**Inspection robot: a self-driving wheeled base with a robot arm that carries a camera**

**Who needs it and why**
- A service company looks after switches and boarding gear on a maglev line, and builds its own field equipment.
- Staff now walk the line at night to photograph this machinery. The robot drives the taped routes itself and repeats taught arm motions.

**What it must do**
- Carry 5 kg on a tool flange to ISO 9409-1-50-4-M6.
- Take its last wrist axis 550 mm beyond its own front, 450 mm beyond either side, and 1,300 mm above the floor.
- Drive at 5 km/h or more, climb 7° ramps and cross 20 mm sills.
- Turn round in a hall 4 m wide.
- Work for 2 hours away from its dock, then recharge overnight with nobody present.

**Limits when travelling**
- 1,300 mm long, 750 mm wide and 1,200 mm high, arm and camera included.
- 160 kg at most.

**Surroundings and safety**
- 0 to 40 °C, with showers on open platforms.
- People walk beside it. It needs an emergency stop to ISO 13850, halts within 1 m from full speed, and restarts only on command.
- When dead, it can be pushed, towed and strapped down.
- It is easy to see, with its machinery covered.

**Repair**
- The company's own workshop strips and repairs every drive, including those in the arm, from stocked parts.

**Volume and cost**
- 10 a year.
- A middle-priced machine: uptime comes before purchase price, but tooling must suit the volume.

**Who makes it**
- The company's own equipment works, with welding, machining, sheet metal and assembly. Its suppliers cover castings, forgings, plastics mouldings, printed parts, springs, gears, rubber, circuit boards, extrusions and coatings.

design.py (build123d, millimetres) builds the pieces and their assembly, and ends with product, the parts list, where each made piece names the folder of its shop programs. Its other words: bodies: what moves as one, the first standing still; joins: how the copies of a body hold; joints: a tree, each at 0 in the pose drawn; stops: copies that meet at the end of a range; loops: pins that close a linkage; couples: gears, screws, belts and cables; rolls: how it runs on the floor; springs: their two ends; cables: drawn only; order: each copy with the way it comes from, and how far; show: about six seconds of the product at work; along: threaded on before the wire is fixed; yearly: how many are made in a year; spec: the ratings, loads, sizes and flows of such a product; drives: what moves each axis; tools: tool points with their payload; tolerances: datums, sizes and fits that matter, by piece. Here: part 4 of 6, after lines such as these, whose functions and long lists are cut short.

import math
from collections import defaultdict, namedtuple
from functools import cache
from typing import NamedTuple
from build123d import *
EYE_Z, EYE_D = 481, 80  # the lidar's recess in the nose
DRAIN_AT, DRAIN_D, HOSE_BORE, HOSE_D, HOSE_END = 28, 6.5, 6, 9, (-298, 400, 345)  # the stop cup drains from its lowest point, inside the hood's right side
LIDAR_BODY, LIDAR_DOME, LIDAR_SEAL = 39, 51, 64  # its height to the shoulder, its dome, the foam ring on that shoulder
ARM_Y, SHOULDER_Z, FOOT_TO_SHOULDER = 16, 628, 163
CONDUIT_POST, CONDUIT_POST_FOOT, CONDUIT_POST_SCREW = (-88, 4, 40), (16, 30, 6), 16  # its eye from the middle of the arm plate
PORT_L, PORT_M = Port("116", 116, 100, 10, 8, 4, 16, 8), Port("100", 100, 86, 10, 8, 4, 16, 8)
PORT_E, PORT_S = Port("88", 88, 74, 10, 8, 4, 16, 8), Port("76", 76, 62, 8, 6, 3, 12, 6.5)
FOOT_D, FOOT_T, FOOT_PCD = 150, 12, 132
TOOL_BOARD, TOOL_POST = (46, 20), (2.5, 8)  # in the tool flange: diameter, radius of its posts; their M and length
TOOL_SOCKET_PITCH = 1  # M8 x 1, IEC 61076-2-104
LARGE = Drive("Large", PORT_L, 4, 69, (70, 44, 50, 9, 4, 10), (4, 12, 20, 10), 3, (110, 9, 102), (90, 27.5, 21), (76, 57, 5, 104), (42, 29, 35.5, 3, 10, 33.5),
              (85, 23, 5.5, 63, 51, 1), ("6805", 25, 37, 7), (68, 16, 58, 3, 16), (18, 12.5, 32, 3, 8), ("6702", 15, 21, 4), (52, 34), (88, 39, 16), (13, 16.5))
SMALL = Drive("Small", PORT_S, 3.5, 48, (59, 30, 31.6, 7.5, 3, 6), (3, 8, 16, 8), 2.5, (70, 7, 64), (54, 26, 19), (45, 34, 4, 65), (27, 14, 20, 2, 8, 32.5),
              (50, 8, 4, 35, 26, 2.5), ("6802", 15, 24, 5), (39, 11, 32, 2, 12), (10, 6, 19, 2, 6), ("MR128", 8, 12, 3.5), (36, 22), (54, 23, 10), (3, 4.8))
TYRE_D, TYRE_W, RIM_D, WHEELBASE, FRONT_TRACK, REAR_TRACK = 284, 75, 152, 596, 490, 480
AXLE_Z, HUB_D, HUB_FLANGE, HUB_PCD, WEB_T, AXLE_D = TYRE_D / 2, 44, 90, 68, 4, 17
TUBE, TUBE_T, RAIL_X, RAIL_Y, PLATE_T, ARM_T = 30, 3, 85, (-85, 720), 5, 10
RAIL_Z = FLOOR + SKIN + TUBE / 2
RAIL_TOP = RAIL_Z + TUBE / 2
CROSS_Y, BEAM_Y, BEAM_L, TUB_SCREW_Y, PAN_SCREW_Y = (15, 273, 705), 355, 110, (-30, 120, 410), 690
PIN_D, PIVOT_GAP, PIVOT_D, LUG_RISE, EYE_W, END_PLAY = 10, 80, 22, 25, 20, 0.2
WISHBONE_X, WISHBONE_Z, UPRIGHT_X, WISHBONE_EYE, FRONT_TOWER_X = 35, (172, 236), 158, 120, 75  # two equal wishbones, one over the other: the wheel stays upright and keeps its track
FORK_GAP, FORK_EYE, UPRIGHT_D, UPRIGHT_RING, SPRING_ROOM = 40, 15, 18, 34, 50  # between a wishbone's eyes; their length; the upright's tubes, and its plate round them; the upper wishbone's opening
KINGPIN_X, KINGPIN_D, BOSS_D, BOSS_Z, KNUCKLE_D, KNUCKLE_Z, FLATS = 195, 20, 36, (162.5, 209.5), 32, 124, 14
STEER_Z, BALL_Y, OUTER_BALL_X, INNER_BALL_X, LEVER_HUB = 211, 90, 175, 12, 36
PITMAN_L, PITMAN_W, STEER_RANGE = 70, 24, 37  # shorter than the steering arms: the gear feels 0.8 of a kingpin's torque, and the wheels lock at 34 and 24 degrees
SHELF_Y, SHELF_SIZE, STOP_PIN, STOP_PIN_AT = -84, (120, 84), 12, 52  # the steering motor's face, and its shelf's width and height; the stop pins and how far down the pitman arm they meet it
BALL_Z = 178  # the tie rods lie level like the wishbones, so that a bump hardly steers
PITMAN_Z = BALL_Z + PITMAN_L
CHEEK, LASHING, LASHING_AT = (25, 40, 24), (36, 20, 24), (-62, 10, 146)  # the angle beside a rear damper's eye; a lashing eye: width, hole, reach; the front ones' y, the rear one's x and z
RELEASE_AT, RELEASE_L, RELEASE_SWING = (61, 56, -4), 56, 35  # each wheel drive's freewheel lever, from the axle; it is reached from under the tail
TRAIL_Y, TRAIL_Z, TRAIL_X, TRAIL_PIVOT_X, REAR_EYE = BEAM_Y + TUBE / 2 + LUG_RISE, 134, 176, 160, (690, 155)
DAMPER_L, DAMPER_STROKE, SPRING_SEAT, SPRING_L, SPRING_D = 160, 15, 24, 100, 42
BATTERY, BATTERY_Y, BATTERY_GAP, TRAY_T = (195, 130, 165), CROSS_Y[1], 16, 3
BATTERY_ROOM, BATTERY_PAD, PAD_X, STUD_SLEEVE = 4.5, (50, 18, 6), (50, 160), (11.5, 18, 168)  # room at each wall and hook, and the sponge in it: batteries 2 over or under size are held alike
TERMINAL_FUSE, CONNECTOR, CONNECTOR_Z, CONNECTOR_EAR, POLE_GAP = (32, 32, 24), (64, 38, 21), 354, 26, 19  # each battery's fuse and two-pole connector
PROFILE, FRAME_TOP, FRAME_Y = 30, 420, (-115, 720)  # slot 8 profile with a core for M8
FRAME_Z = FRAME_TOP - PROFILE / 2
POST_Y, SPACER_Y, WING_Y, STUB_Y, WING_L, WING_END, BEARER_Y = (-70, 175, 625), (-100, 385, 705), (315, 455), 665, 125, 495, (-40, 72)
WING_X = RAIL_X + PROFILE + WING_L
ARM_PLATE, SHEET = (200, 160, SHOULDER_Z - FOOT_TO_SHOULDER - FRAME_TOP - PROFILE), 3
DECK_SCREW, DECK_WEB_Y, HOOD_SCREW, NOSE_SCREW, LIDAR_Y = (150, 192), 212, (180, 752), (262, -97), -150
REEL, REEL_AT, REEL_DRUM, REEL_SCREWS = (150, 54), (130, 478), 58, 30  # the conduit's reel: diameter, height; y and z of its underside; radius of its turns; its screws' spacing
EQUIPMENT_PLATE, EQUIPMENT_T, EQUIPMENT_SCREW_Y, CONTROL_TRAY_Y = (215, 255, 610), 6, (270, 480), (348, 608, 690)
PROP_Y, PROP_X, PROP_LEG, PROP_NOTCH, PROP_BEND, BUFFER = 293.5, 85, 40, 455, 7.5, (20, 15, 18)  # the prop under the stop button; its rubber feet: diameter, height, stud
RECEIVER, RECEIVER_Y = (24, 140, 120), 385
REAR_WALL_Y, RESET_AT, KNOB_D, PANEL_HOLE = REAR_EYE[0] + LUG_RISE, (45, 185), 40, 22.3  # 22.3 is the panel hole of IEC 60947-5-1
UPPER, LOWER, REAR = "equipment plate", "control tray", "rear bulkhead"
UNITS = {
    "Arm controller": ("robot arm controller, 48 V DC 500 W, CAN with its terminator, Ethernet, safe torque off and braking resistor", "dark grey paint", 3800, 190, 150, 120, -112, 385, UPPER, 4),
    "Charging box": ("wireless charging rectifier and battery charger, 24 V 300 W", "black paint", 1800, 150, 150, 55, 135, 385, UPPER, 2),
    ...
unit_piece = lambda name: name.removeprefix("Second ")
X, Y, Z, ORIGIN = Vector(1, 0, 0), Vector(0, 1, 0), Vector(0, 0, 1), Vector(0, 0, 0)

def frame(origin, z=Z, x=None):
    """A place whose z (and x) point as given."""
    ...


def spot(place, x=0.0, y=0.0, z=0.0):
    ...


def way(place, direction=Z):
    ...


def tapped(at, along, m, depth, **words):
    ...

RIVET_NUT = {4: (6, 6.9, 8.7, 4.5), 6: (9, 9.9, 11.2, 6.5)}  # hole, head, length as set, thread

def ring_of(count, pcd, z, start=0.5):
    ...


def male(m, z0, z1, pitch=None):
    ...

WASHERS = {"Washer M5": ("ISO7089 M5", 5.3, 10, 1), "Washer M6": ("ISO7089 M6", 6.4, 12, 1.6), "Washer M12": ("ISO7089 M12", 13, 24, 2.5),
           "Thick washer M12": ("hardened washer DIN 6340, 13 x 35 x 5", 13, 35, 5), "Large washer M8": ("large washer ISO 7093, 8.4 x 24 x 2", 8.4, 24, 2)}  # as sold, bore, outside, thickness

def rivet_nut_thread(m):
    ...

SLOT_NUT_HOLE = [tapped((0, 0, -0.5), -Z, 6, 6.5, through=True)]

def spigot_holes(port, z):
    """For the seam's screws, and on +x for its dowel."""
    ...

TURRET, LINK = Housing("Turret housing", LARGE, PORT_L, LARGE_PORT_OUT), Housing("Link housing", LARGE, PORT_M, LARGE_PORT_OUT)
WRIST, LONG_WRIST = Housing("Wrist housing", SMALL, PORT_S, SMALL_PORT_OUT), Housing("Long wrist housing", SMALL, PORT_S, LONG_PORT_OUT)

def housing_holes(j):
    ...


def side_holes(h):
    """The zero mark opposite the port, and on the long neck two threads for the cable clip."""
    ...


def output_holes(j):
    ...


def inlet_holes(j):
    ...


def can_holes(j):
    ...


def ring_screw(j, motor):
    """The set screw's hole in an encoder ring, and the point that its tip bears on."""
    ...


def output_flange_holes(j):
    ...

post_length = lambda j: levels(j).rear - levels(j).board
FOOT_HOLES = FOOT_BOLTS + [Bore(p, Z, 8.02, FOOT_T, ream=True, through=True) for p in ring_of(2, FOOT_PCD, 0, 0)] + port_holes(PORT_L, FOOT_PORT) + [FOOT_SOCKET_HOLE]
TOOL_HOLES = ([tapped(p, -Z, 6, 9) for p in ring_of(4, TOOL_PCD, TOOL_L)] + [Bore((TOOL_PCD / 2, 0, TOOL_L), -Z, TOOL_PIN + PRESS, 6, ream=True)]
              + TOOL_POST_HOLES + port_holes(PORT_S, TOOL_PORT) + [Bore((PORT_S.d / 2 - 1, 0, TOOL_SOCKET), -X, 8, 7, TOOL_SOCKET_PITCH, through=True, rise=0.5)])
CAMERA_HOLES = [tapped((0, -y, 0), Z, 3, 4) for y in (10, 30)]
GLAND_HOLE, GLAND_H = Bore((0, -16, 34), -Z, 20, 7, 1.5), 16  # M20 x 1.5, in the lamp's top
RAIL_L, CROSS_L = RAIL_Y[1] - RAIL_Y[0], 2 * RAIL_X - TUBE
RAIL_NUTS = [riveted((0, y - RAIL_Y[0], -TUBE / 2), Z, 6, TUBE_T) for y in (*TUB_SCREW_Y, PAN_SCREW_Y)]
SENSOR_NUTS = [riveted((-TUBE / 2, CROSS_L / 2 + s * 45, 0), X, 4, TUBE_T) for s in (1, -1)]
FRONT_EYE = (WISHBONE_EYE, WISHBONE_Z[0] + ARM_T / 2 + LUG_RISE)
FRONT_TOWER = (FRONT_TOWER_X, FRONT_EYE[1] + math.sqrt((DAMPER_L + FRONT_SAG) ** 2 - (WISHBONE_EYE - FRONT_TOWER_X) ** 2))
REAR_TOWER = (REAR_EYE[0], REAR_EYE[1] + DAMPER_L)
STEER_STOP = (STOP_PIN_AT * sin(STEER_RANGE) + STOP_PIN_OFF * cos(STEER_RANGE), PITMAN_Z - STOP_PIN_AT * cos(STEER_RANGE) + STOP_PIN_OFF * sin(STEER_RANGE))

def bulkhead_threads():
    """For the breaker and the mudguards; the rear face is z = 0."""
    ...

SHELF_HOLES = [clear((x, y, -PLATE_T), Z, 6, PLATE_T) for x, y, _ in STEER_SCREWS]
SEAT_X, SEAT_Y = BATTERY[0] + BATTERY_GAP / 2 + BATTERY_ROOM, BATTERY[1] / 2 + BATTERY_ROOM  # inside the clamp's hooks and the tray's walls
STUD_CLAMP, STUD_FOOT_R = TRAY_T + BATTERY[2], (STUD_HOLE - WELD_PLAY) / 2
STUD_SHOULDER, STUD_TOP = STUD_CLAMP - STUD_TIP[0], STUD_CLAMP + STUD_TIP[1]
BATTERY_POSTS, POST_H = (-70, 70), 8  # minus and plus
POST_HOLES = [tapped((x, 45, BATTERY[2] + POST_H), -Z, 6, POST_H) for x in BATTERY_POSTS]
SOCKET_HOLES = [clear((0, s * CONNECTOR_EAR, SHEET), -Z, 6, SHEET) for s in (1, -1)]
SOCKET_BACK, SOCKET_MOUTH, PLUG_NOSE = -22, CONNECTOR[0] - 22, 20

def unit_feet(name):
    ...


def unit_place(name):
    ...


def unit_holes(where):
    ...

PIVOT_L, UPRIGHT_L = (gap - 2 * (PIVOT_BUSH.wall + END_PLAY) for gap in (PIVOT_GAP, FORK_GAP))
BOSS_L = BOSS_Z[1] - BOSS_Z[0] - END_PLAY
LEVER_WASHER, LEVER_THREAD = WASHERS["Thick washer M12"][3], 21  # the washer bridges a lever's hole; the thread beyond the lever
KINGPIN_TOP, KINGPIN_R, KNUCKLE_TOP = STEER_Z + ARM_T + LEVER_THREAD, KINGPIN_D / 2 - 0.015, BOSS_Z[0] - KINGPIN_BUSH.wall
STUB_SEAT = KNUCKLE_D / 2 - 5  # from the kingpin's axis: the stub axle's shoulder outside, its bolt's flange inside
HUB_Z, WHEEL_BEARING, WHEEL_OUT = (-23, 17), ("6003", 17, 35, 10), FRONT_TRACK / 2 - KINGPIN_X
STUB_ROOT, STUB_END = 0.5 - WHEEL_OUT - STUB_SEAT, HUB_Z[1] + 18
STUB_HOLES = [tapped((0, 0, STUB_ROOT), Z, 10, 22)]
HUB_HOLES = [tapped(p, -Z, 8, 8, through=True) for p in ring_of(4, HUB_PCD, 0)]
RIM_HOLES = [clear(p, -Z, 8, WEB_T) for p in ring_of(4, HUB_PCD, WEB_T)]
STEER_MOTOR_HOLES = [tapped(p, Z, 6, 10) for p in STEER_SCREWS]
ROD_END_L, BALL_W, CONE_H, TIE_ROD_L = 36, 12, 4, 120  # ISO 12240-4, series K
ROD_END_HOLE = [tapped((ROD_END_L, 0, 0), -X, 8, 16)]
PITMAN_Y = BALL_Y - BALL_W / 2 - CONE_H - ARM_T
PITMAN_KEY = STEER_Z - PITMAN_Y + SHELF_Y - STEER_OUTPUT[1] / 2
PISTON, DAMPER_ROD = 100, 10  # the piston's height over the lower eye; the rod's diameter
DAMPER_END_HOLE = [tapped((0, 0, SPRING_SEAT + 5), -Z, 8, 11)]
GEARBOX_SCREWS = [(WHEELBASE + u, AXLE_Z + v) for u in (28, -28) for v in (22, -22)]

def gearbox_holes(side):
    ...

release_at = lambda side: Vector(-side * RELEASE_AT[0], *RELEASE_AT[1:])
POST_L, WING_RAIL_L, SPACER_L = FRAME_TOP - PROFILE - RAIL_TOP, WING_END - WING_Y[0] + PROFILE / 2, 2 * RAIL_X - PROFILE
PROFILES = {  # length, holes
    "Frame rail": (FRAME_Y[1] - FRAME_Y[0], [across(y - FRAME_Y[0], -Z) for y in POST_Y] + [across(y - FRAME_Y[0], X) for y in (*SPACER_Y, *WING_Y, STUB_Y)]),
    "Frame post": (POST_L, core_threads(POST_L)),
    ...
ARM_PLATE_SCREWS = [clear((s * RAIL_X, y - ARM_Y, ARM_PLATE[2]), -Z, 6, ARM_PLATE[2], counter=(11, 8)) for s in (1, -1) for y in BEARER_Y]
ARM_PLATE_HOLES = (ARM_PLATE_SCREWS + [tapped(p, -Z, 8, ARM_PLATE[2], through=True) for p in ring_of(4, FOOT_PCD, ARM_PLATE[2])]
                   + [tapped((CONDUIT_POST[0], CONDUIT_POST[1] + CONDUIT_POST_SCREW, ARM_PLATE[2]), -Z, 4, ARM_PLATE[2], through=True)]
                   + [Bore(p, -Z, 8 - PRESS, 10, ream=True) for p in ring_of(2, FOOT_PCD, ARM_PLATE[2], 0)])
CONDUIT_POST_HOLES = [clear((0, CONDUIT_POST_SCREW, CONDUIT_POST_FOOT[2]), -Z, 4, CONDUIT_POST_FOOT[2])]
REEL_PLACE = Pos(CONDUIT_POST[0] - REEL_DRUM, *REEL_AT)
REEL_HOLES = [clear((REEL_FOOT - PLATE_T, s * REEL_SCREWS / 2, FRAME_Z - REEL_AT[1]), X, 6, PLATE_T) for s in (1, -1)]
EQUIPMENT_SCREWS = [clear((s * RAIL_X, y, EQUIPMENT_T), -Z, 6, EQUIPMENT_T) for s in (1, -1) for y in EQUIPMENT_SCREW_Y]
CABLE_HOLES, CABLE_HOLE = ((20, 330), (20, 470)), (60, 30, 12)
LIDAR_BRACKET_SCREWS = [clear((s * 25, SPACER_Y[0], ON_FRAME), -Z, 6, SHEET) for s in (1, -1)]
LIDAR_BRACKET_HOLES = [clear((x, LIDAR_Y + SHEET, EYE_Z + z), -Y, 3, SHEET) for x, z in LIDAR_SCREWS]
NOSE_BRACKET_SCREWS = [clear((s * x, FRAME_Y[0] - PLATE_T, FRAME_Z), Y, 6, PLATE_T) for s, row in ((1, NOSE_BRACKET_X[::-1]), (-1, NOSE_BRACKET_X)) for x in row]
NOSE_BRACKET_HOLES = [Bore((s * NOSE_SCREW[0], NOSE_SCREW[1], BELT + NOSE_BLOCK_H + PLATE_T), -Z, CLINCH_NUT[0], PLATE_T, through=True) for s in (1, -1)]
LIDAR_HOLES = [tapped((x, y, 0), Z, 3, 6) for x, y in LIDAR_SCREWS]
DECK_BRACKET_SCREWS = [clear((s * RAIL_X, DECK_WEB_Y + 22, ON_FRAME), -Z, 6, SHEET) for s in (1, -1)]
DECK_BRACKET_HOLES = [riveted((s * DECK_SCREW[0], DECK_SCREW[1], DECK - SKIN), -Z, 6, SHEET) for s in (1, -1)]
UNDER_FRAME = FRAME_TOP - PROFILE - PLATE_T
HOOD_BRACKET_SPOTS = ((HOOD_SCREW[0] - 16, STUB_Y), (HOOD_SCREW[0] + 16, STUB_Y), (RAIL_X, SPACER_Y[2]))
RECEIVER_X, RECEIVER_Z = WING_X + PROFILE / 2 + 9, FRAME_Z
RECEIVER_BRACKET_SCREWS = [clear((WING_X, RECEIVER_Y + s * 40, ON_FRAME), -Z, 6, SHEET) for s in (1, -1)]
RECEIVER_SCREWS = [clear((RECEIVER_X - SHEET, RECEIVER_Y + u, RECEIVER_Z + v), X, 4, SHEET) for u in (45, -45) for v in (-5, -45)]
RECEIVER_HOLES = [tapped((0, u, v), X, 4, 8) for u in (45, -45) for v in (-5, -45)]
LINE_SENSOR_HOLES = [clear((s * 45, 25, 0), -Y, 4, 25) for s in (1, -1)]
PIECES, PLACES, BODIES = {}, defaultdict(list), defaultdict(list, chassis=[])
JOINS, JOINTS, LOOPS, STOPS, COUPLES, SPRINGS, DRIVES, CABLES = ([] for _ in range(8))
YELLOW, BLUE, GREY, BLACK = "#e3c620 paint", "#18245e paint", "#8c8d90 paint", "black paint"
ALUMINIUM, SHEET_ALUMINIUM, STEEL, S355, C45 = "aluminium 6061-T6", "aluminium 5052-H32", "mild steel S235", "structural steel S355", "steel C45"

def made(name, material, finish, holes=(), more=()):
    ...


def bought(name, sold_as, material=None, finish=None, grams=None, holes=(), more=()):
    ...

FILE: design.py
def put(name, place=Location(), body="chassis"):
    PLACES[name].append(place)
    BODIES[body].append(copy := f"{name}-{len(PLACES[name])}")
    return copy


def join(kind, first, *others):
    JOINS.extend([first, other, kind] for other in others)


def step(copies, direction=None, travel=0, **words):
    return {"put": [copies] if isinstance(copies, str) else list(copies), **({"from": list(direction), "travel": travel} if direction else {}), **words}


def group(name, steps, direction=None, travel=0, **words):
    return [{"group": name, "steps": steps}, step("@" + name, direction, travel, **words)]


SCREW_NAMES = {"ISO4762": "Cap screw", "ISO4017": "Hex bolt", "ISO7380": "Button screw", "ISO10642": "Countersunk screw", "ISO4026": "Set screw", "TAPPING": "Tapping screw"}


def screws(standard, m, length, seats, body="chassis"):
    """Puts a screw on each seat (point, way in), and gives the steps: one for each direction. Screws into metal get medium threadlocker."""
    size = f"{'' if standard == 'TAPPING' else 'M'}{m:g}x{length:g}"
    name, batches = bought(f"{SCREW_NAMES[standard]} {size}", f"{standard} {size}"), defaultdict(list)
    for at, along in seats:
        batches[tuple(round(-v, 6) + 0.0 for v in along)].append(put(name, frame(at, -along), body))
    return [step(copies, out, length + 2) for out, copies in batches.items()]


def seats(holes, place=Location()):
    """Where the heads bear in those holes."""
    return [(spot(place, *(Vector(h.at) + h.along * (h.counter[1] if h.counter else 0.3 * bool(h.sink)))), way(place, h.along)) for h in holes]


def nut(m, at, out, body="chassis", standard="ISO10511"):
    return step(put(bought(f"{'Lock' if standard == 'ISO10511' else 'Thin'} nut M{m}", f"{standard} M{m}"), frame(at, out), body), out, 20)


def pressed_dowel(size, into, end, out, body):
    """end: where its inner end lies."""
    copy = put(bought("Dowel {}x{}".format(*size), "ISO2338 {}x{}".format(*size)), frame(end, out), body)
    join("press", into, copy)
    return step(copy, out, size[1] + 2)


def washers(name, seats_, body="chassis"):
    """A washer on each seat; they all lie one way."""
    return step([put(name, frame(at, -along), body) for at, along in seats_], -seats_[0][1], 8)


def washed(washer, standard, m, length, seats_, body="chassis"):
    return [washers(washer, seats_, body), *screws(standard, m, length, [(at - along * WASHERS[washer][3], along) for at, along in seats_], body)]


def rivet_nuts(piece, place, holes):
    """Set after coating."""
    steps = []
    for h in holes:
        m = next(m for m, sizes in RIVET_NUT.items() if sizes[0] == h.d)
        steps.append(step(copy := put(f"Rivet nut M{m}", frame(spot(place, *h.at), -way(place, h.along))), -way(place, h.along), 15))
        join("crimp", copy, piece)
    return steps


def hinge(name, on, moves, at, axis, span=None, **words):
    JOINTS.append({"name": name, "type": "hinge", "on": on, "moves": moves, "at": list(at), "axis": list(axis), **({"range": list(span)} if span else {}), **words})


for name in ("Hood", "Nose", "Deck", "Tub", "Louvre panel"):
    made(name, "ABS", YELLOW)
for name in ("Tail pan", "Lidar bezel", "Stop cup", "Wheel disc"):
    made(name, "PA12", YELLOW)
for name in ("Lidar cradle", "Lidar collar", "Hose clip", "Nose pad"):
    made(name, "PA12", "grey plastic")
made("Lidar gasket", "foam", "black rubber")  # closed-cell EPDM, sticky on one side
for name in ("Cable clip", "Conduit post"):
    made(name, "PA12", "black plastic")
for hand in ("Left", "Right"):
    for name in ("upper trim", "lower trim"):
        made(f"{hand} {name}", "PA12", BLUE)
    for name in ("arch liner", "side cover"):
        made(f"{hand} {name}", "PA12", YELLOW)
    made(f"{hand} mudguard", "PA12", "black plastic")
    for name in ("nose block", "seam strip", "pin block", "screw block"):
        made(f"{hand} {name}", "PA12", "grey plastic")
    made(f"{hand} lamp lens", "resin", "white plastic")
made("Lamp board", "FR4", "white")
made("Tool board", "FR4", "green")
for h in (TURRET, LINK, WRIST, LONG_WRIST):
    made(h.name, ALUMINIUM, GREY, housing_holes(h.drive) + side_holes(h))
made("Elbow", ALUMINIUM, GREY)
for port in (PORT_L, PORT_M, PORT_E, PORT_S):
    made(f"Band {port.name}", "rubber EPDM", "black rubber")
for name, port in (("Upper tube flange", PORT_M), ("Elbow tube flange", PORT_E), ("Wrist tube flange", PORT_S)):
    made(name, ALUMINIUM, "aluminium", spigot_holes(port, -port.band / 2))
for name, holes in (("Upper arm tube", ()), ("Forearm tube", ()), ("Arm foot", FOOT_HOLES), ("Tool flange", TOOL_HOLES), ("Camera pilot", ()), ("Arm plate", ARM_PLATE_HOLES)):
    made(name, ALUMINIUM, "aluminium", holes)
for name, (_, holes) in PROFILES.items():
    made(name, "aluminium 6063-T6", "aluminium", holes)

for name, holes in (("Camera bracket", ()), ("Equipment plate", unit_holes(UPPER)), ("Lidar bracket", ()), ("Deck bracket", ()), ("Hood bracket", ()), ("Receiver bracket", ()), ("Roof prop", ()),
                    ("Nose bracket", ())):
    made(name, SHEET_ALUMINIUM, "aluminium", holes)
made("Louvre bracket", SHEET_ALUMINIUM, BLACK)
for name in ("Side rail", "Cross tube", "Pivot beam", "Guard tube", "Front bulkhead", "Lug", "Steering shelf", "Battery tray", "Battery clamp", "Pivot tube", "Kingpin boss",
             "Upright tube", "Wishbone eye", "Stop pin", "Damper cheek"):
    made(name, STEEL, BLACK)
made("Control tray", STEEL, BLACK, unit_holes(LOWER))
made("Rear bulkhead", S355, BLACK, bulkhead_threads())
for name, finish in (("Wishbone", BLACK), ("Upper wishbone", BLACK), ("Upright", BLACK), ("Lashing eye", BLACK), ("Trailing arm", BLACK), ("Steering arm", "zinc steel"), ("Pitman arm", "zinc steel")):
    made(name, S355, finish)
for name, holes in (("Damper spacer", ()), ("Bearing spacer", ()), ("Front hub", HUB_HOLES), ("Rear hub", HUB_HOLES)):
    made(name, STEEL, "zinc steel", holes)
for name in ("Kingpin", "Pitman shaft"):
    made(name, C45, "zinc steel", more=male(12, STEER_Z + ARM_T - 0.3, KINGPIN_TOP))
made("Stub axle", C45, "zinc steel", STUB_HOLES, male(12, HUB_Z[1] + 1.5, STUB_END))
made("Ball post", C45, "zinc steel")
made("Battery stud", S355, BLACK, more=male(6, STUD_CLAMP, STUD_TOP))
made("Front spring", "spring steel", "steel")
made("Rear spring", "spring steel", "steel")

for j, size, reducer, motor, brake, grams in (
        (LARGE, 25, "high-torque series, 87 N m rated, 140 as a mean, 204 at peak, bore 29", "85 x 23, bore 51, 2.4 N m, 6.7 at peak, wound for 3000 rpm with 0.13 N m an ampere", "2.2 N m, 8 W, bore 25",
         (1365, 420, 200, 461, 191, 290, 30)),
        (SMALL, 14, "7.8 N m, bore 14", "50 x 8, bore 26, 0.25 N m at 3 A and 3000 rpm, 0.9 N m at peak", "0.3 N m, 4 W, bore 15", (460, 142, 74, 83, 33, 70, 8))):
    n, reducer = j.name, f"strain wave reducer, hollow unit {size} with crossed roller output bearing, 100 to 1, flange {j.flange[0]}, {reducer}"
    motor, brake = f"frameless torque motor {motor}, 48 V", f"spring-applied hollow brake {brake}, 24 V coil"
    bought(f"{n} reducer case", reducer, "alloy steel", "grey steel", grams[0])
    bought(f"{n} reducer output", reducer, "bearing steel", "bright steel", grams[1], output_holes(j))
    bought(f"{n} wave generator", reducer, "alloy steel", "bright steel", grams[2], inlet_holes(j))
    bought(f"{n} stator", motor, "laminated steel, potted copper", "copper", grams[3])
    bought(f"{n} rotor", motor, "steel ring with neodymium magnets", "nickel", grams[4])
    bought(f"{n} brake body", brake, "mild steel", "zinc steel", grams[5])
    bought(f"{n} brake disc", brake, "steel hub with linings", "black linings", grams[6])
    bought(f"{n} rotor bearing outer ring", f"BEARING {j.bearing[0]}")
    bought(f"{n} rotor bearing inner ring", f"BEARING {j.bearing[0]}")
    for ring, grams_ in (("outer", 0.12 * j.guide[2]), ("inner", 0.08 * j.guide[1])):
        bought(f"{n} tube bearing {ring} ring", "shielded ball bearing {}, {} x {} x {}".format(*j.guide), "bearing steel", "bright steel", round(grams_, 1))
    bought(f"{n} motor encoder ring", f"absolute magnetic encoder ring {j.rings[0]}, master and nonius track, 17 bit, on a hub with bore {j.bearing[1]} and set screw thread",
           "aluminium and bonded ferrite", "black", 20 if j == LARGE else 10, ring_screw(j, True)[:1])
    bought(f"{n} output encoder ring", f"absolute magnetic encoder ring {j.rings[1]}, master and nonius track, 17 bit, on a hub with bore {j.guide[1]} and set screw thread",
           "aluminium and bonded ferrite", "black", 8 if j == LARGE else 4, ring_screw(j, False)[:1])
    bought(f"{n} lip seal", f"rotary lip seal {j.output[3]} x {j.flange[0]} x 4", "rubber NBR", "black rubber", 0.04 * j.flange[0])
    bought(f"{n} board post", f"hexagon standoff M{j.minor:g} x {post_length(j):g}, male and female", "brass", "nickel", 3, [tapped((0, 0, post_length(j)), -Z, j.minor, 5.5)], male(j.minor, 0, -4))
    made(f"{n} cap", "PA12", BLUE)
    made(f"{n} cap gasket", "foam", "black rubber")  # closed-cell EPDM, sticky on one side
    made(f"{n} motor can", ALUMINIUM, "aluminium", can_holes(j))
    made(f"{n} output flange", ALUMINIUM, "aluminium", output_flange_holes(j))
    made(f"{n} cable tube", ALUMINIUM, "aluminium")
    made(f"{n} rotor shaft", C45, "steel")
    made(f"{n} drive board", "FR4", "green")
bought("Encoder head", "absolute nonius encoder read head for one two-track ring, 5 x 5 x 1, 3.3 V, SPI, to solder", "epoxy", "black plastic", 0.1)
bought("Motor encoder head", "absolute nonius encoder read head for one two-track ring, on a riser, 5 x 5 x 5, 3.3 V, SPI, to solder", "epoxy", "black plastic", 0.3)
bought("Tool board post", "hexagon standoff M{:g} x {:g}, male and female".format(*TOOL_POST), "brass", "nickel", 1.2, [tapped((0, 0, TOOL_POST[1]), -Z, TOOL_POST[0], 5.5)], male(TOOL_POST[0], 0, -4))
bought("Tool socket", "M8 panel socket, 8 pins, 24 V 2 A, thread M8 x 1", "brass", "nickel", 6, more=male(8, 0, -7, TOOL_SOCKET_PITCH))
bought("Arm socket", "M12 power panel plug, L-coded, 5 pins, 63 V 16 A, thread M16 x 1.5", "brass", "nickel", 20, more=male(16, 0, -9, 1.5))
bought("Conduit gland", "swivelling gland for 12 mm conduit, M20 x 1.5", "polyamide", "black plastic", 7, more=male(20, 0, -6, 1.5))
bought("Camera", "industrial camera 29 x 29 x 42, sold with its C-mount lens, Ethernet with power, 12 V 3 W", "aluminium", "#2a9db5 paint", 90, CAMERA_HOLES)
bought("Camera lens", PIECES["Camera"]["bought"], "aluminium and glass", "black plastic", 130)
bought("Inspection lamp", "LED spot lamp for machine vision, 12 V 5 W", "aluminium", BLACK, 140, [*CAMERA_HOLES, GLAND_HOLE])
bought("Lidar", "dome lidar 65 x 65 x 65, 12 V 7 W, Ethernet", "aluminium and glass", "#16302c plastic", 265, LIDAR_HOLES)
bought("Tail lamp", "flexible red LED light bar 380 x 15, 12 V 3 W, sealed", "polyurethane", "#e01010 plastic", 90)
bought("Stop button", "low emergency stop button, 22 mm hole, 29 high, turn to release, two NC contact blocks", "polyamide", "#d01818 plastic", 35)
bought("Stop contacts", PIECES["Stop button"]["bought"], "polyamide", "black plastic", 40)
bought("Reset button", "flush push button, 22 mm hole, with its ring nut M22 x 1 and one NO contact block, IP65", "polyamide", "#2050c0 plastic", 20, more=male(22, 0, -20, 1))
bought("Reset contacts", PIECES["Reset button"]["bought"], "polyamide", "black plastic", 25, more=[{**male(22, -PLATE_T, -21, 1)[0], "male": False}])
bought("Drain hose", f"silicone hose {HOSE_BORE} x {HOSE_D}, 560 long", "silicone", "clear", 23)
PIECES["Drain hose"]["tube"] = HOSE_D
bought("Terminal boot", "insulating boot for a battery post of 16, lead 8", "rubber EPDM", "black rubber", 3)
bought("Well strip", "rubber edge strip for 3 mm sheet, 500 long", "rubber EPDM", "black rubber", 10)
bought("Rain strip", "self-adhesive sealing strip 8 x 8, 440 long", "rubber EPDM", "black rubber", 12)
bought("Fan", "fan 80 x 80 x 25, 12 V 2 W, with filter", "PBT", "black plastic", 85)
bought("Finger guard", "wire finger guard for 80 mm fan", "steel wire", "nickel", 14)
bought("Charging receiver", "wireless charging receiver coil 300 W, potted", "epoxy, ferrite and copper", "black plastic", 1100, RECEIVER_HOLES)
bought("Line sensor", "optical guide line sensor, working distance 80 to 150, 12 V, CAN", "ABS", "black plastic", 150)
bought("Battery", "sealed lead battery 12 V 35 Ah, 195 x 130 x 165, M6 posts", "lead in ABS", "black plastic", 11000, POST_HOLES)
bought("Battery pad", "self-adhesive sponge pad {} x {} x {}, with a sliding film on its face".format(*BATTERY_PAD), "foam", "black rubber", 1)
bought("Stud sleeve", "sponge rubber tube {} x {}, {} long".format(*STUD_SLEEVE), "foam", "black rubber", 5)
bought("Terminal fuse", "battery terminal fuse 100 A, 58 V, breaks 10 kA, in its covered holder with a captive M6 bolt", "polyamide and copper", "red plastic", 70, more=male(6, POST_H, 1))
bought("Battery socket", "finger-safe keyed two-pole battery socket, 120 A, with ears", "polycarbonate and copper", "red plastic", 85)
bought("Battery plug", "finger-safe keyed two-pole battery plug, 120 A", "polycarbonate and copper", "red plastic", 75)
bought("Cable reel", "spring cable reel without slip ring, for 12 mm conduit: pays out 1.5 m, pulls 10 N, stops when wound in", "polyamide and spring steel", "black plastic", 1100)
for name, (sold_as, finish, grams, *_) in UNITS.items():
    bought(unit_piece(name), sold_as, "cased electronics", finish, grams)
WHEEL = "pneumatic wheel 284 x 75 on a steel rim, four bolts on 68, 120 kg"
bought("Tyre", WHEEL, "rubber", "#222222 rubber", 1300)
bought("Rim", WHEEL, "steel", "#3a3d38 paint", 1200)
for ring, grams in (("outer", 28), ("inner", 12)):  # the hubs are open to spray and grit
    bought(f"Wheel bearing {ring} ring", "sealed ball bearing {}-2RS, {} x {} x {}, greased for life".format(*WHEEL_BEARING), "bearing steel", "bright steel", grams)
WHEEL_DRIVE = "right-angle wheelchair gear motor 24 V 250 W, 25 to 1, 112 rpm, with encoder, spring-applied brake, and a freewheel lever with detent and switch"
for hand, side in (("Left", 1), ("Right", -1)):
    bought(f"{hand} wheel drive", WHEEL_DRIVE, "aluminium and steel", "dark grey paint", 5200, gearbox_holes(side))
bought("Drive shaft", WHEEL_DRIVE, "alloy steel", "bright steel", 350, more=male(12, HUB_Z[1] - 1.5, STUB_END))
bought("Freewheel lever", WHEEL_DRIVE, "steel", "red paint", 25)
bought("Key", "parallel key DIN 6885 B 5 x 5 x 28", "steel C45", "bright steel", 5.5)
STEERING_GEAR = "self-locking worm gear motor 24 V 60 W, 20 N m, 10 rpm, with keyed hollow output 17 and its angle sensor"
bought("Steering motor", STEERING_GEAR, "zinc and steel", "zinc steel", 1700, STEER_MOTOR_HOLES)
bought("Steering shaft", STEERING_GEAR, "steel", "bright steel", 85)
bought("Rod end", "female rod end M8, bore 8, ball 12 wide, 10 kN", "steel", "zinc steel", 33, ROD_END_HOLE)
bought("Rod end ball", PIECES["Rod end"]["bought"], "bearing steel", "chrome", 10)
bought("Cone spacer", "conical spacer for rod ends, bore 8, 4 high", "steel", "zinc steel", 2)
bought("Tie rod", f"ROD M8x{TIE_ROD_L}")
bought("Damper body", "oil damper with spring seats, 160 between eyes, stroke 30, rod 10 with an M8 end", "steel", BLACK, 230)
bought("Damper rod", PIECES["Damper body"]["bought"], "steel", "chrome", 60, more=male(8, SPRING_SEAT - 5, SPRING_SEAT + 5))
bought("Damper end", "screw-on damper eye with spring seat, M8, bore 10", "steel", "zinc steel", 110, DAMPER_END_HOLE)
bought("Pivot bush", "flanged composite bush 10 x 12 x 12, flange 18", "steel, bronze and PTFE", "bronze", 4)
bought("Kingpin bush", "flanged composite bush 20 x 23 x 11.5, flange 30", "steel, bronze and PTFE", "bronze", 13)
for length in (30, 35, 70, 90):
    bought(f"Shoulder screw 10x{length}", f"shoulder screw ISO 7379 10 x {length}, M8", "alloy steel", "blackened steel", 14 + 0.62 * length, more=male(8, -length, -length - 13))
bought("Slot nut", "sliding slot nut M6 x 20 for 30 x 30 profile, slot 8", "steel", "zinc steel", 8, SLOT_NUT_HOLE)
for name, (sold_as, bore, outside, t) in WASHERS.items():
    bought(name, sold_as, *(() if sold_as.startswith("ISO") else ("steel", "zinc steel", round(0.0062 * (outside ** 2 - bore ** 2) * t, 1))))
for m, grams in ((4, 1.1), (6, 3.4)):
    bought(f"Rivet nut M{m}", f"blind rivet nut M{m}, reduced head, for sheet to 3 thick", "steel", "zinc steel", grams, rivet_nut_thread(m))
bought("Flange bolt", "hex flange bolt M10 x 20, class 8.8, zinc plated, DIN 6921", "steel", "zinc steel", 27, more=male(10, -3, -20))
bought("Fan stud", "STUD M4x35")
bought("Clinch nut M6", "CLINCH M6")
bought("Hood insert", "INSERT M5x10")
bought("Rubber foot", "rubber foot with stud 20 x 15, M6 x 18", "rubber", "black rubber", 12, more=male(6, 0, -BUFFER[2]))
bought("Edge strip", "rubber grommet strip for 6 mm plate, 160 long", "rubber EPDM", "black rubber", 2.5)
bought("Dowel 8x20", "ISO2338 8x20")
bought("Dowel 8x40", "ISO2338 8x40")
SIDES = (("left", 1), ("right", -1))
STEERING, PITMAN = frame((0, SHELF_Y, PITMAN_Z), -Y, X), frame((0, PITMAN_Y - STEER_Z, PITMAN_Z), Y, X)


def welded_frame():
    """MIG welded in a jig."""
    rail_places, cross_places = [Pos(s * RAIL_X, RAIL_Y[0], RAIL_Z) for _, s in SIDES], [Pos(-CROSS_L / 2, y, RAIL_Z) * Rot(0, 0, -90) for y in CROSS_Y]
    rails = [put("Side rail", place) for place in rail_places]
    steps = [step(rails[0])]

    def weld(copy, to, direction, travel=60):
        join("weld", copy, *to)
        steps.append(step(copy, direction, travel))
        return copy

    crosses = [weld(put("Cross tube", place), rails[:1], -X) for place in cross_places]
    weld(rails[1], crosses, -X)
    weld(put("Guard tube", Pos(0, 0, RAIL_Z)), rails, Z)
    for rail, (_, s) in zip(rails, SIDES):
        beam = weld(put("Pivot beam", Pos(s * (RAIL_X + TUBE / 2), BEAM_Y, RAIL_Z) * Rot(0, 0, -90 * s)), [rail], X * s)
        for x in (s * TRAIL_PIVOT_X + PIVOT_GAP / 2, s * TRAIL_PIVOT_X - PIVOT_GAP / 2 - PLATE_T):
            weld(put("Lug", frame((x, TRAIL_Y, TRAIL_Z), X, -Z)), [beam], Y)
    front = [weld(put("Front bulkhead", frame((0, y, 0), -Y, X)), rails, Z) for y in (-PIVOT_GAP / 2, PIVOT_GAP / 2 + PLATE_T)]
    weld(put("Steering shelf", STEERING), front[:1], -Y)
    boss = weld(put("Kingpin boss", boss_place := PITMAN * Pos(0, 0, BOSS_Z[0])), front[1:], Y)
    for rail, (_, s) in zip(rails, SIDES):
        weld(put("Stop pin", frame((s * STEER_STOP[0], PIVOT_GAP / 2, STEER_STOP[1]), Y)), front[1:], Y)
        weld(put("Lashing eye", frame((s * (RAIL_X + TUBE / 2 + LASHING[2]), LASHING_AT[0], RAIL_Z + ARM_T / 2), Z, -Y * s)), [rail], X * s)
    rear = weld(put("Rear bulkhead", frame((0, REAR_WALL_Y + PLATE_T, 0), -Y, X)), [*rails, crosses[2]], Z)
    for _, s in SIDES:
        for x in (s * (TRAIL_X - EYE_W / 2) + EYE_W / 2, s * (TRAIL_X - EYE_W / 2) - EYE_W / 2 - PLATE_T):
            weld(put("Lug", frame((x, *REAR_TOWER), X, Z)), [rear], -Y)
    weld(put("Lashing eye", frame((LASHING_AT[1], RAIL_Y[1] + LASHING[2], LASHING_AT[2]), X, -Z)), [rear, crosses[2]], Y)
    weld(put("Battery stud", Pos(0, BATTERY_Y, RAIL_TOP)), crosses[1:2], Z)
    weld(put("Battery tray", Pos(0, BATTERY_Y, RAIL_TOP)), rails, Z, 200)
    weld(put("Control tray", Pos(0, 0, RAIL_TOP)), rails, Z)
    for tube, place, holes in zip(rails + crosses, rail_places + cross_places, (RAIL_NUTS, RAIL_NUTS, SENSOR_NUTS)):
        steps += rivet_nuts(tube, place, holes)
    return steps + bushed(boss, "Kingpin bush", boss_place, BOSS_L, "chassis")


def pin(length, middle, out, body="chassis", nut_from=None):
    """A shoulder screw from the side `out`, and its nut; where there is no room behind it, the nut is held in place first."""
    screw, lock = step(put(f"Shoulder screw 10x{length}", frame(middle + out * (length / 2), out), body), out, length + 15), nut(8, middle - out * (length / 2), -out, body)
    return [step(lock["put"], nut_from, 30), screw] if nut_from else [screw, lock]


def bushed(tube, name, place, length, body):
    """Presses a flanged bush into each end of a tube."""
    bushes = [(put(name, place * end, body), way(place * end)) for end in (Rot(180, 0, 0), Pos(0, 0, length))]
    join("press", tube, *(copy for copy, _ in bushes))
    return [step(copy, out, 14) for copy, out in bushes]


def travel(pivot, axis, eye, tower):
    """The arm's angles at which the damper is fully in and fully out."""
    def angle(length):
        low, high = -20.0, 20.0
        span = lambda a: ((eye - pivot).rotate(Axis(ORIGIN, axis), a) + pivot - tower).length - length
        for _ in range(30):
            middle = (low + high) / 2
            low, high = (middle, high) if span(middle) * span(low) > 0 else (low, middle)
        return round(low, 2)
    return sorted(angle(DAMPER_L + s * DAMPER_STROKE) for s in (1, -1))


def suspend(corner, spring, pivot, axis, eye, tower, direction):
    """A corner's hinge, and its damper with the spring."""
    arm, tube, rod, up = f"{corner} arm", f"{corner} damper", f"{corner} damper rod", (tower - eye).normalized()
    place, sag = frame(eye, up, axis.cross(up)), round((tower - eye).length - DAMPER_L)
    stroke = [sag - DAMPER_STROKE, sag + DAMPER_STROKE]
    body, piston, coil = put("Damper body", place * Pos(0, 0, sag), tube), put("Damper rod", place, rod), put(spring, place * Pos(0, 0, SPRING_SEAT), tube)
    span = travel(pivot, axis, eye, tower)
    hinge(f"{corner} suspension", "chassis", arm, pivot, axis, span)
    swings = [(eye - tower).get_signed_angle((eye - pivot).rotate(Axis(ORIGIN, axis), a) + pivot - tower, axis) for a in (*span, 0)]
    hinge(tube, "chassis", tube, tower, axis, (math.floor(10 * min(swings)) / 10 - 0.1, math.ceil(10 * max(swings)) / 10 + 0.1))
    JOINTS.append({"name": f"{corner} stroke", "type": "slide", "on": tube, "moves": rod, "at": list(spot(place, z=PISTON)), "axis": list(up), "range": stroke})
    LOOPS.append({"between": [rod, arm], "at": list(eye), "axis": list(axis)})
    STOPS.extend({"joint": f"{corner} suspension", "at": a, "between": [piston, body]} for a in span)
    STOPS.extend({"joint": f"{corner} stroke", "at": end, "between": [piston, body]} for end in stroke)
    SPRINGS.append({"copy": coil, "from": [rod, list(spot(place, z=SPRING_SEAT))], "to": [tube, list(spot(place, z=SPRING_SEAT + SPRING_L + sag))]})
    return group(tube, [step([body, piston]), step(coil, -up, 120), step(put("Damper end", place, rod), -up, 20)], direction, 80)


def axle_nut(place, body):
    return [step(put("Washer M12", place * Pos(0, 0, HUB_Z[1]), body), way(place), 25), nut(12, spot(place, z=HUB_Z[1] + 2.5), way(place), body)]


def lever_nut(at, out, body):
    return [washers("Thick washer M12", [(at, -out)], body) | {"travel": 25}, nut(12, at + out * LEVER_WASHER, out, body)]


WHEELS, TYRES = [], []


def wheel(corner, place):
    """The steps that fit a wheel and its disc come late, after the tub."""
    body, out = f"{corner} wheel", way(place)
    tyre, rim, disc = (put(name, place, body) for name in ("Tyre", "Rim", "Wheel disc"))
    join("snap", disc, rim)
    TYRES.append([body, tyre])
    WHEELS.extend([step([tyre, rim], out, 90), *screws("ISO4762", 8, 12, seats(RIM_HOLES, place), body), step(disc, out, 50)])


def wishbone_arm(name, body, s, z, eye=None):
    """A wishbone with its pivot tube and its two eyes, pinned between the bulkheads; eye: where the damper's lugs stand on it."""
    pivot, out = Vector(s * WISHBONE_X, 0, z), X * s
    tube_place = frame(pivot - Y * (PIVOT_L / 2), Y)
    plate, tube = put(name, Pos(pivot) * Rot(0, 0, 90 - 90 * s), body), put("Pivot tube", tube_place, body)
    eyes = [put("Wishbone eye", frame((s * UPRIGHT_X, k * FORK_GAP / 2, z), Y * k), body) for k in (1, -1)]
    lugs = [put("Lug", frame(eye + Y * y, -Y, X), body) for y in (-EYE_W / 2, EYE_W / 2 + PLATE_T)] if eye else []
    join("weld", plate, tube, *eyes, *lugs)
    build = [step(plate), step(tube, -out, 30), step(eyes, out, 30), *(step(lug, Z, 30) for lug in lugs), *bushed(tube, "Pivot bush", tube_place, PIVOT_L, body)]
    return group(body, build, out, 120) + pin(90, pivot, Y)


def front_corner(hand, s):
    corner, turn, out, axis, (low, high) = f"{hand} front", Rot(0, 0, 90 - 90 * s), X * s, -Y * s, WISHBONE_Z
    arm, upper, upright, knuckle, hub_body = f"{corner} arm", f"{hand} upper wishbone", f"{hand} upright", f"{hand} knuckle", f"{corner} wheel"
    pivot, eye, tower = (Vector(s * x, 0, z) for x, z in ((WISHBONE_X, low), FRONT_EYE, FRONT_TOWER))
    steps = wishbone_arm("Wishbone", arm, s, low, eye) + wishbone_arm("Upper wishbone", upper, s, high) + suspend(corner, "Front spring", pivot, axis, eye, tower, Z)
    steps += [step(put("Damper spacer", frame(tower + Y * (k * EYE_W / 2), Y * k)), Z, 40) for k in (1, -1)] + pin(90, tower, -Y) + pin(30, eye, Y, arm)

    boss_place, tube_places = Pos(s * KINGPIN_X, 0, BOSS_Z[0]), [frame((s * UPRIGHT_X, -UPRIGHT_L / 2, z), Y) for z in WISHBONE_Z]
    plate, boss, tubes = put("Upright", turn * frame(ORIGIN, -Y, X), upright), put("Kingpin boss", boss_place, upright), [put("Upright tube", place, upright) for place in tube_places]
    join("weld", plate, boss, *tubes)
    build = [step(plate), step(tubes, Y, 30), step(boss, out, 30), *bushed(boss, "Kingpin bush", boss_place, BOSS_L, upright)]
    for tube, place in zip(tubes, tube_places):
        build += bushed(tube, "Pivot bush", place, UPRIGHT_L, upright)
    steps += group(upright, build, out, 40) + pin(70, Vector(s * UPRIGHT_X, 0, low), -Y, arm) + pin(70, Vector(s * UPRIGHT_X, 0, high), -Y, upper)
    droop, bump = travel(pivot, axis, eye, tower)
    hinge(upper, "chassis", upper, (s * WISHBONE_X, 0, high), axis, (droop, bump))
    hinge(upright, arm, upright, (s * UPRIGHT_X, 0, low), axis, (-bump, -droop))
    LOOPS.append({"between": [upper, upright], "at": [s * UPRIGHT_X, 0, high], "axis": list(axis)})

    axle = frame((s * FRONT_TRACK / 2, 0, AXLE_Z), out, Y)
    kingpin, stub = put("Kingpin", Pos(s * KINGPIN_X, 0, 0) * turn, knuckle), put("Stub axle", axle, knuckle)
    join("press", kingpin, stub)
    steps += group(knuckle, [step(kingpin), step(stub, out, 35), step(put("Flange bolt", frame((s * (KINGPIN_X - STUB_SEAT), 0, AXLE_Z), -out), knuckle), -out, 28)], -Z, 90)
    lever = Pos(s * KINGPIN_X, 0, STEER_Z + ARM_T / 2) * Rot(0, 90 - 90 * s, 0) * Pos(0, 0, -ARM_T / 2)
    steps += [step(put("Steering arm", lever, knuckle), Z, 30), *lever_nut(Vector(s * KINGPIN_X, 0, STEER_Z + ARM_T), Z, knuckle)]
    hinge(f"{hand} kingpin", upright, knuckle, (s * KINGPIN_X, 0, BALL_Z), Z, sorted((-27 * s, 35 * s)))  # the inner wheel turns further

    hub = put("Front hub", axle, hub_body)
    rings = [[put("Wheel bearing outer ring", axle * Pos(0, 0, z), hub_body), put("Wheel bearing inner ring", axle * Pos(0, 0, z), knuckle)] for z in (HUB_Z[0], HUB_Z[1] - WHEEL_BEARING[3])]
    join("press", hub, rings[0][0], rings[1][0])
    steps += group(f"{corner} hub", [step(hub), step(rings[0], -out, 15), step(put("Bearing spacer", axle, knuckle), out, 35), step(rings[1], out, 15)], out, 65) + axle_nut(axle, knuckle)
    hinge(hub_body, knuckle, hub_body, axle.position, X)
    wheel(corner, axle)
    return steps


def steering():
    """The gear motor turns the pitman shaft, which runs back through both bulkheads; the pitman arm hangs from its end."""
    case, output = put("Steering motor", STEERING), put("Steering shaft", STEERING, "pitman")
    key = put("Key", PITMAN * Pos(0, 0, PITMAN_KEY - sum(HUB_Z) / 2), "pitman")
    lever = [step(put("Pitman arm", PITMAN * Pos(0, 0, STEER_Z), "pitman")),
             *screws("ISO4017", 8, 45, [(Vector(s * INNER_BALL_X, PITMAN_Y, BALL_Z), Y) for _, s in SIDES], "pitman")]  # a flat spanner holds their heads, close behind the bulkhead
    steps = [*group("pitman shaft", [step(put("Pitman shaft", PITMAN, "pitman")), step(key, X, 10)], -Y, 200), step([case, output], -Y, 60), *screws("ISO4762", 6, 12, seats(SHELF_HOLES, STEERING)),
             *group("pitman arm", lever, Y, 40), *lever_nut(spot(PITMAN, z=STEER_Z + ARM_T), Y, "pitman")]
    hinge("steering", "chassis", "pitman", spot(PITMAN, z=sum(BOSS_Z) / 2), Y, (-STEER_RANGE, STEER_RANGE))
    STOPS.extend({"joint": "steering", "at": -s * STEER_RANGE, "between": ["Pitman arm-1", f"Stop pin-{k}"]} for k, (_, s) in enumerate(SIDES, 1))
    DRIVES.append({"joint": "steering", "by": [case, output], "rated": 20, "peak": 40, "speed": 60, "brake": True})
    for hand, s in SIDES:
        rod, knuckle, out = f"{hand} tie rod", f"{hand} knuckle", X * s
        inner, outer = Vector(s * INNER_BALL_X, BALL_Y, BALL_Z), Vector(s * OUTER_BALL_X, BALL_Y, BALL_Z)
        cone = lambda at, away, body: step(put("Cone spacer", frame(at + away * (BALL_W / 2), -away), body), Y if body == "pitman" else away, 40)
        build = [step(put("Tie rod", frame((inner + outer) / 2 + out * (TIE_ROD_L / 2), out), rod))]
        for at, bore, along, body in ((inner, Y, out, "pitman"), (outer, Z, -out, knuckle)):
            build += [nut(8, at + along * (ROD_END_L + 4), -along, rod, "ISO4035"), step([put("Rod end", frame(at, bore, along), rod), put("Rod end ball", frame(at, bore), body)], -along, 20)]
        steps += [cone(inner, -Y, "pitman"), *group(rod, build, Y, 40), cone(inner, Y, "pitman"), nut(8, inner + Y * (BALL_W / 2 + CONE_H), Y, "pitman"),
                  step(put("Ball post", Pos(outer + Z * (BALL_W / 2)), knuckle), Y, 30), *screws("ISO4762", 8, 65, [(Vector(outer.X, outer.Y, STEER_Z + ARM_T), -Z)], knuckle),
                  cone(outer, -Z, knuckle), nut(8, outer - Z * (BALL_W / 2 + CONE_H), -Z, knuckle)]
        JOINTS.append({"name": rod, "type": "ball", "on": "pitman", "moves": rod, "at": list(inner), "axis": list(out), "range": {"tilt": [-14, 14], "lean": [-52, 52], "turn": [-10, 10]}})
        LOOPS.append({"type": "ball", "between": [rod, knuckle], "at": list(outer)})
    return steps


def rear_corner(hand, s):
    corner, out = f"{hand} rear", X * s
    arm, hub_body = f"{corner} arm", f"{corner} wheel"
    pivot, eye, tower = Vector(s * TRAIL_PIVOT_X, TRAIL_Y, TRAIL_Z), Vector(s * (TRAIL_X - EYE_W / 2), *REAR_EYE), Vector(s * (TRAIL_X - EYE_W / 2), *REAR_TOWER)
    tube_place, axle = frame(pivot - X * (PIVOT_L / 2), X), frame((s * REAR_TRACK / 2, WHEELBASE, AXLE_Z), out, Z)
    plate, tube = put("Trailing arm", frame((s * (TRAIL_X + ARM_T / 2) - ARM_T / 2, 0, 0), X, Y), arm), put("Pivot tube", tube_place, arm)
    cheek, gearbox = put("Damper cheek", Pos(s * TRAIL_X, *REAR_EYE) * Rot(0, 90 - 90 * s, 0), arm), Vector(s * TRAIL_X, WHEELBASE, AXLE_Z)
    join("weld", plate, tube, cheek)
    case, shaft = put(f"{hand.title()} wheel drive", Pos(gearbox), arm), put("Drive shaft", axle, hub_body)
    key, lever = put("Key", axle, hub_body), put("Freewheel lever", Pos(gearbox + release_at(s)), release := f"{hand} freewheel")
    hinge(release, arm, release, gearbox + release_at(s), X, (-RELEASE_SWING, 0), holds_by=[lever, case])  # pressed down, it frees the wheel from gear and brake
    STOPS.extend({"joint": release, "at": a, "between": [lever, case]} for a in (-RELEASE_SWING, 0))
    steps = suspend(corner, "Rear spring", pivot, X, eye, tower, -Z) + pin(30, tower, out)
    steps += group(arm, [step(plate), step(tube, -out, 30), step(cheek, -out, 20), *bushed(tube, "Pivot bush", tube_place, PIVOT_L, arm), step([case, shaft, lever], -out, 110),
                        *screws("ISO4762", 8, 20, [(Vector(s * (TRAIL_X + ARM_T), y, z), -out) for y, z in GEARBOX_SCREWS], arm),
                        step(key, Z, 10), step(put("Rear hub", axle, hub_body), out, 65), *axle_nut(axle, hub_body)], -Z, 160)
    steps += pin(90, pivot, out, nut_from=Z) + pin(35, eye + out * ((ARM_T - PLATE_T) / 2), out, arm)
    hinge(hub_body, arm, hub_body, axle.position, X)
    DRIVES.append({"joint": hub_body, "by": [case, shaft], "rated": 18, "peak": 50, "speed": 672, "brake": True})
    wheel(corner, axle)
    return steps


BATTERY_TOP = RAIL_TOP + TRAY_T + BATTERY[2]
battery_post = lambda side, k: Vector(side * (BATTERY[0] + BATTERY_GAP) / 2 + BATTERY_POSTS[k], BATTERY_Y + 45, BATTERY_TOP)
connector = lambda side: frame((side * RAIL_X, POST_Y[1] + PROFILE / 2, CONNECTOR_Z), Y, X * side)


def pads(holder, places):
    copies_ = [put("Battery pad", place) for place in places]
    join("glue", holder, *copies_)
    return [step(copy, way(place), 10) for copy, place in zip(copies_, places)]


def batteries():
    """They go in, and come out, through the side covers' openings: hood, side covers and clamp come off, the wheels stay on.
    Each gets its fuse, its boot and its plug's leads on the bench, so that no tool meets a live post in the robot."""
    steps = []
    for k, (hand, s) in enumerate(SIDES, 1):
        battery, boot = put("Battery", Pos(s * (BATTERY[0] + BATTERY_GAP) / 2, BATTERY_Y, RAIL_TOP + TRAY_T)), put("Terminal boot", Pos(battery_post(s, 0)))
        plug = put("Battery plug", connector(s))
        join("press", battery, boot)
        join("press", f"Battery socket-{k}", plug)
        steps += [*group(f"{hand} battery", [step(battery), step(put("Terminal fuse", Pos(battery_post(s, 1))), Z, 12), step(boot, Z, 12)], X * s, 320), step(plug, X * s, PLUG_NOSE + 5)]
    clamp = put("Battery clamp", Pos(0, BATTERY_Y, BATTERY_TOP))
    hooks = pads(clamp, [frame((s * SEAT_X, BATTERY_Y, BATTERY_TOP - 14), -X * s) for _, s in SIDES])
    return steps + group("battery clamp", [step(clamp), *hooks], path=[[0, 0, 44], [-520, 0, 0]]) + [nut(6, (0, BATTERY_Y, BATTERY_TOP + TRAY_T), Z)]


def units(where):
    steps = []
    for name in (name for name, u in UNITS.items() if u[8] == where):
        place = unit_place(name)
        steps += [step(put(unit_piece(name), place), way(place), 40), *screws("ISO4762", 4, 8, [(spot(place, u, v, 3), -way(place)) for u, v in unit_feet(name)])]
    return steps


def low_equipment():
    reset = frame((RESET_AT[0], REAR_WALL_Y + PLATE_T, RESET_AT[1]), Y)
    return [*units(REAR), step(put("Reset button", reset), Y, 30), step(put("Reset contacts", reset), -Y, 30), *units(LOWER),
            step(put("Stud sleeve", Pos(0, BATTERY_Y, RAIL_TOP)), Z, 190),
            *pads("Battery tray-1", [frame((s * x, BATTERY_Y + k * SEAT_Y, RAIL_TOP + 20), -Y * k) for _, s in SIDES for x in PAD_X for k in (1, -1)])]


def lidar_gasket(lidar, place):
    join("glue", lidar, gasket := put("Lidar gasket", place * Pos(0, 0, LIDAR_BODY)))
    return step(gasket, way(place), 30)

def upper_frame():
    core = lambda seats_: washed("Large washer M8", "ISO7380", 8, 45, seats_)
    spots = [(s * RAIL_X, y) for _, s in SIDES for y in POST_Y]
    steps = [step([put("Frame post", Pos(x, y, RAIL_TOP) * Rot(90, 0, 0)) for x, y in spots], Z, 30), *screws("ISO7380", 8, 20, [(Vector(x, y, RAIL_TOP - TUBE_T), Z) for x, y in spots])]
    steps[-1]["travel"] = 55
    for _, s in SIDES:
        ears = sorted(seats(SOCKET_HOLES, connector(s)), key=lambda seat: seat[0].Z)
        steps += [*(step(put("Slot nut", frame(at + along * SHEET, Y)), Z, 80) for at, along in ears), step(put("Battery socket", connector(s)), Y, 20), *screws("ISO7380", 6, 10, ears)]
    rails = [put("Frame rail", Pos(s * RAIL_X, FRAME_Y[0], FRAME_Z)) for _, s in SIDES]
    top = [step(rails[0])]

    def nuts(points, along, travel, turn=0, face=Pos(0, 0, FRAME_TOP)):
        """Slid into the slots from the profile's end."""
        top.extend(step(put("Slot nut", Pos(p[0], p[1]) * face * Rot(0, 0, turn)), along, travel) for p in points)

    rail_nuts = sorted({*BEARER_Y, DECK_BRACKET_SCREWS[0].at[1], *EQUIPMENT_SCREW_Y})
    spacers = [put("Frame spacer", Pos(-SPACER_L / 2, y, FRAME_Z) * Rot(0, 0, -90)) for y in SPACER_Y]
    top.append(step(spacers, -X, 30))
    nuts([h.at for h in LIDAR_BRACKET_SCREWS], -X, 130, 90)
    nuts([(h.at[0], FRAME_Y[0]) for h in NOSE_BRACKET_SCREWS], -X, 150, 90, frame((0, 0, FRAME_Z), -Y))
    top.append(step(rails[1], -X, 30))
    nuts([(-RAIL_X - PROFILE / 2, REEL_AT[0] + h.at[1]) for h in REEL_HOLES], -Y, 280, 0, frame((0, 0, FRAME_Z), -X, Z))
    for _, s in SIDES:
        out = X * s
        nuts([(s * RAIL_X, y) for y in rail_nuts], Y, 800)
        top += core([(Vector(s * (RAIL_X + PROFILE / 2), y, FRAME_Z), -out) for y in SPACER_Y])
        top.append(step([put("Wing arm", Pos(s * (RAIL_X + PROFILE / 2), y, FRAME_Z) * Rot(0, 0, -90 * s)) for y in (*WING_Y, STUB_Y)], out, 30))
        top += core([(Vector(s * (RAIL_X - PROFILE / 2), y, FRAME_Z), out) for y in (*WING_Y, STUB_Y)])
        nuts([(s * x, y) for x, y in HOOD_BRACKET_SPOTS[:2]], out, 80, 90, below := frame((0, 0, FRAME_TOP - PROFILE), -Z))
        nuts([(s * x, y) for x, y in HOOD_BRACKET_SPOTS[2:]], Y, 30, 0, below)
        wing, dowel = put("Wing rail", Pos(s * WING_X, WING_Y[0] - PROFILE / 2, FRAME_Z)), put("Dowel 8x40", frame((s * WING_X, WING_END - 20, FRAME_Z), Y))
        join("press", wing, dowel)
        top += [step(wing, out, 30), *core([(Vector(s * (WING_X + PROFILE / 2), y, FRAME_Z), -out) for y in WING_Y]), step(dowel, Y, 25)]
    nuts([h.at for h in RECEIVER_BRACKET_SCREWS], -Y, 150)
    steps += group("upper frame", top, Z, 60) + core([(Vector(x, y, FRAME_TOP), -Z) for x, y in spots])

    on_slots = lambda holes: screws("ISO7380", 6, 10, seats(holes))
    plate_place = Pos(0, ARM_Y, FRAME_TOP + PROFILE)
    plate, dowels = put("Arm plate", plate_place), [put("Dowel 8x20", plate_place * Pos(p)) for p in ring_of(2, FOOT_PCD, ARM_PLATE[2] - 10, 0)]
    join("press", plate, *dowels)
    steps += [step([put("Arm bearer", Pos(-ARM_PLATE[0] / 2, y, FRAME_TOP + PROFILE / 2) * Rot(0, 0, -90)) for y in BEARER_Y], Z, 30), step(plate, Z, 30),
              *screws("ISO4762", 6, 45, seats(ARM_PLATE_SCREWS, plate_place)), step(dowels, Z, 15),
              step(put("Conduit post", post := plate_place * Pos(*CONDUIT_POST[:2], ARM_PLATE[2])), Z, 20), *screws("ISO4762", 4, 12, seats(CONDUIT_POST_HOLES, post)),
              *group("equipment plate", [step(put("Equipment plate", Pos(0, 0, FRAME_TOP))), step([put("Edge strip", Pos(*at, FRAME_TOP)) for at in CABLE_HOLES], Z, 10)], Z, 30),
              *washed("Washer M6", "ISO7380", 6, 16, seats(EQUIPMENT_SCREWS[1::2], Pos(0, 0, FRAME_TOP))), *units(UPPER)]
    steps += [step(put("Cable reel", REEL_PLACE), -X, 40), *screws("ISO7380", 6, 12, seats(REEL_HOLES, REEL_PLACE))]
    bracket, clinched = put("Nose bracket"), [put("Clinch nut M6", Pos(h.at)) for h in NOSE_BRACKET_HOLES]
    join("press", bracket, *clinched)
    steps += group("nose bracket", [step(bracket), step(clinched, Z, 10)], -Y, 60) + screws("ISO7380", 6, 12, seats(NOSE_BRACKET_SCREWS))
    steps += group("deck bracket", [step(deck := put("Deck bracket")), *rivet_nuts(deck, Location(), DECK_BRACKET_HOLES)], Z, 30) + on_slots(DECK_BRACKET_SCREWS)
    steps += group("front lidar", [step(put("Lidar bracket")), step(lidar := put("Lidar", place := frame((0, LIDAR_Y, EYE_Z), -Y, X)), -Y, 20),
                                   *screws("ISO4762", 3, 8, seats(LIDAR_BRACKET_HOLES)), lidar_gasket(lidar, place)], -Y, 70)
    steps += on_slots(LIDAR_BRACKET_SCREWS)
    steps += group("receiver", [step(put("Receiver bracket")), step(put("Charging receiver", Pos(RECEIVER_X, RECEIVER_Y, RECEIVER_Z)), X, 20), *screws("ISO4762", 4, 10, seats(RECEIVER_SCREWS))], X, 60)
    steps += on_slots(RECEIVER_BRACKET_SCREWS)
    for _, s in SIDES:
        steps += [step(put("Hood bracket", Pos(0, 0, UNDER_FRAME + PLATE_T / 2) * Rot(0, 90 - 90 * s, 0)), -Z, 20),
                  *screws("ISO7380", 6, 12, [(Vector(s * x, y, UNDER_FRAME), Z) for x, y in HOOD_BRACKET_SPOTS])]
    return steps


def line_sensor():
    place = Pos(0, CROSS_Y[0] + TUBE / 2, RAIL_Z)
    return [step(put("Line sensor", place), Y, 40), *screws("ISO4762", 4, 35, seats(LINE_SENSOR_HOLES, place))]
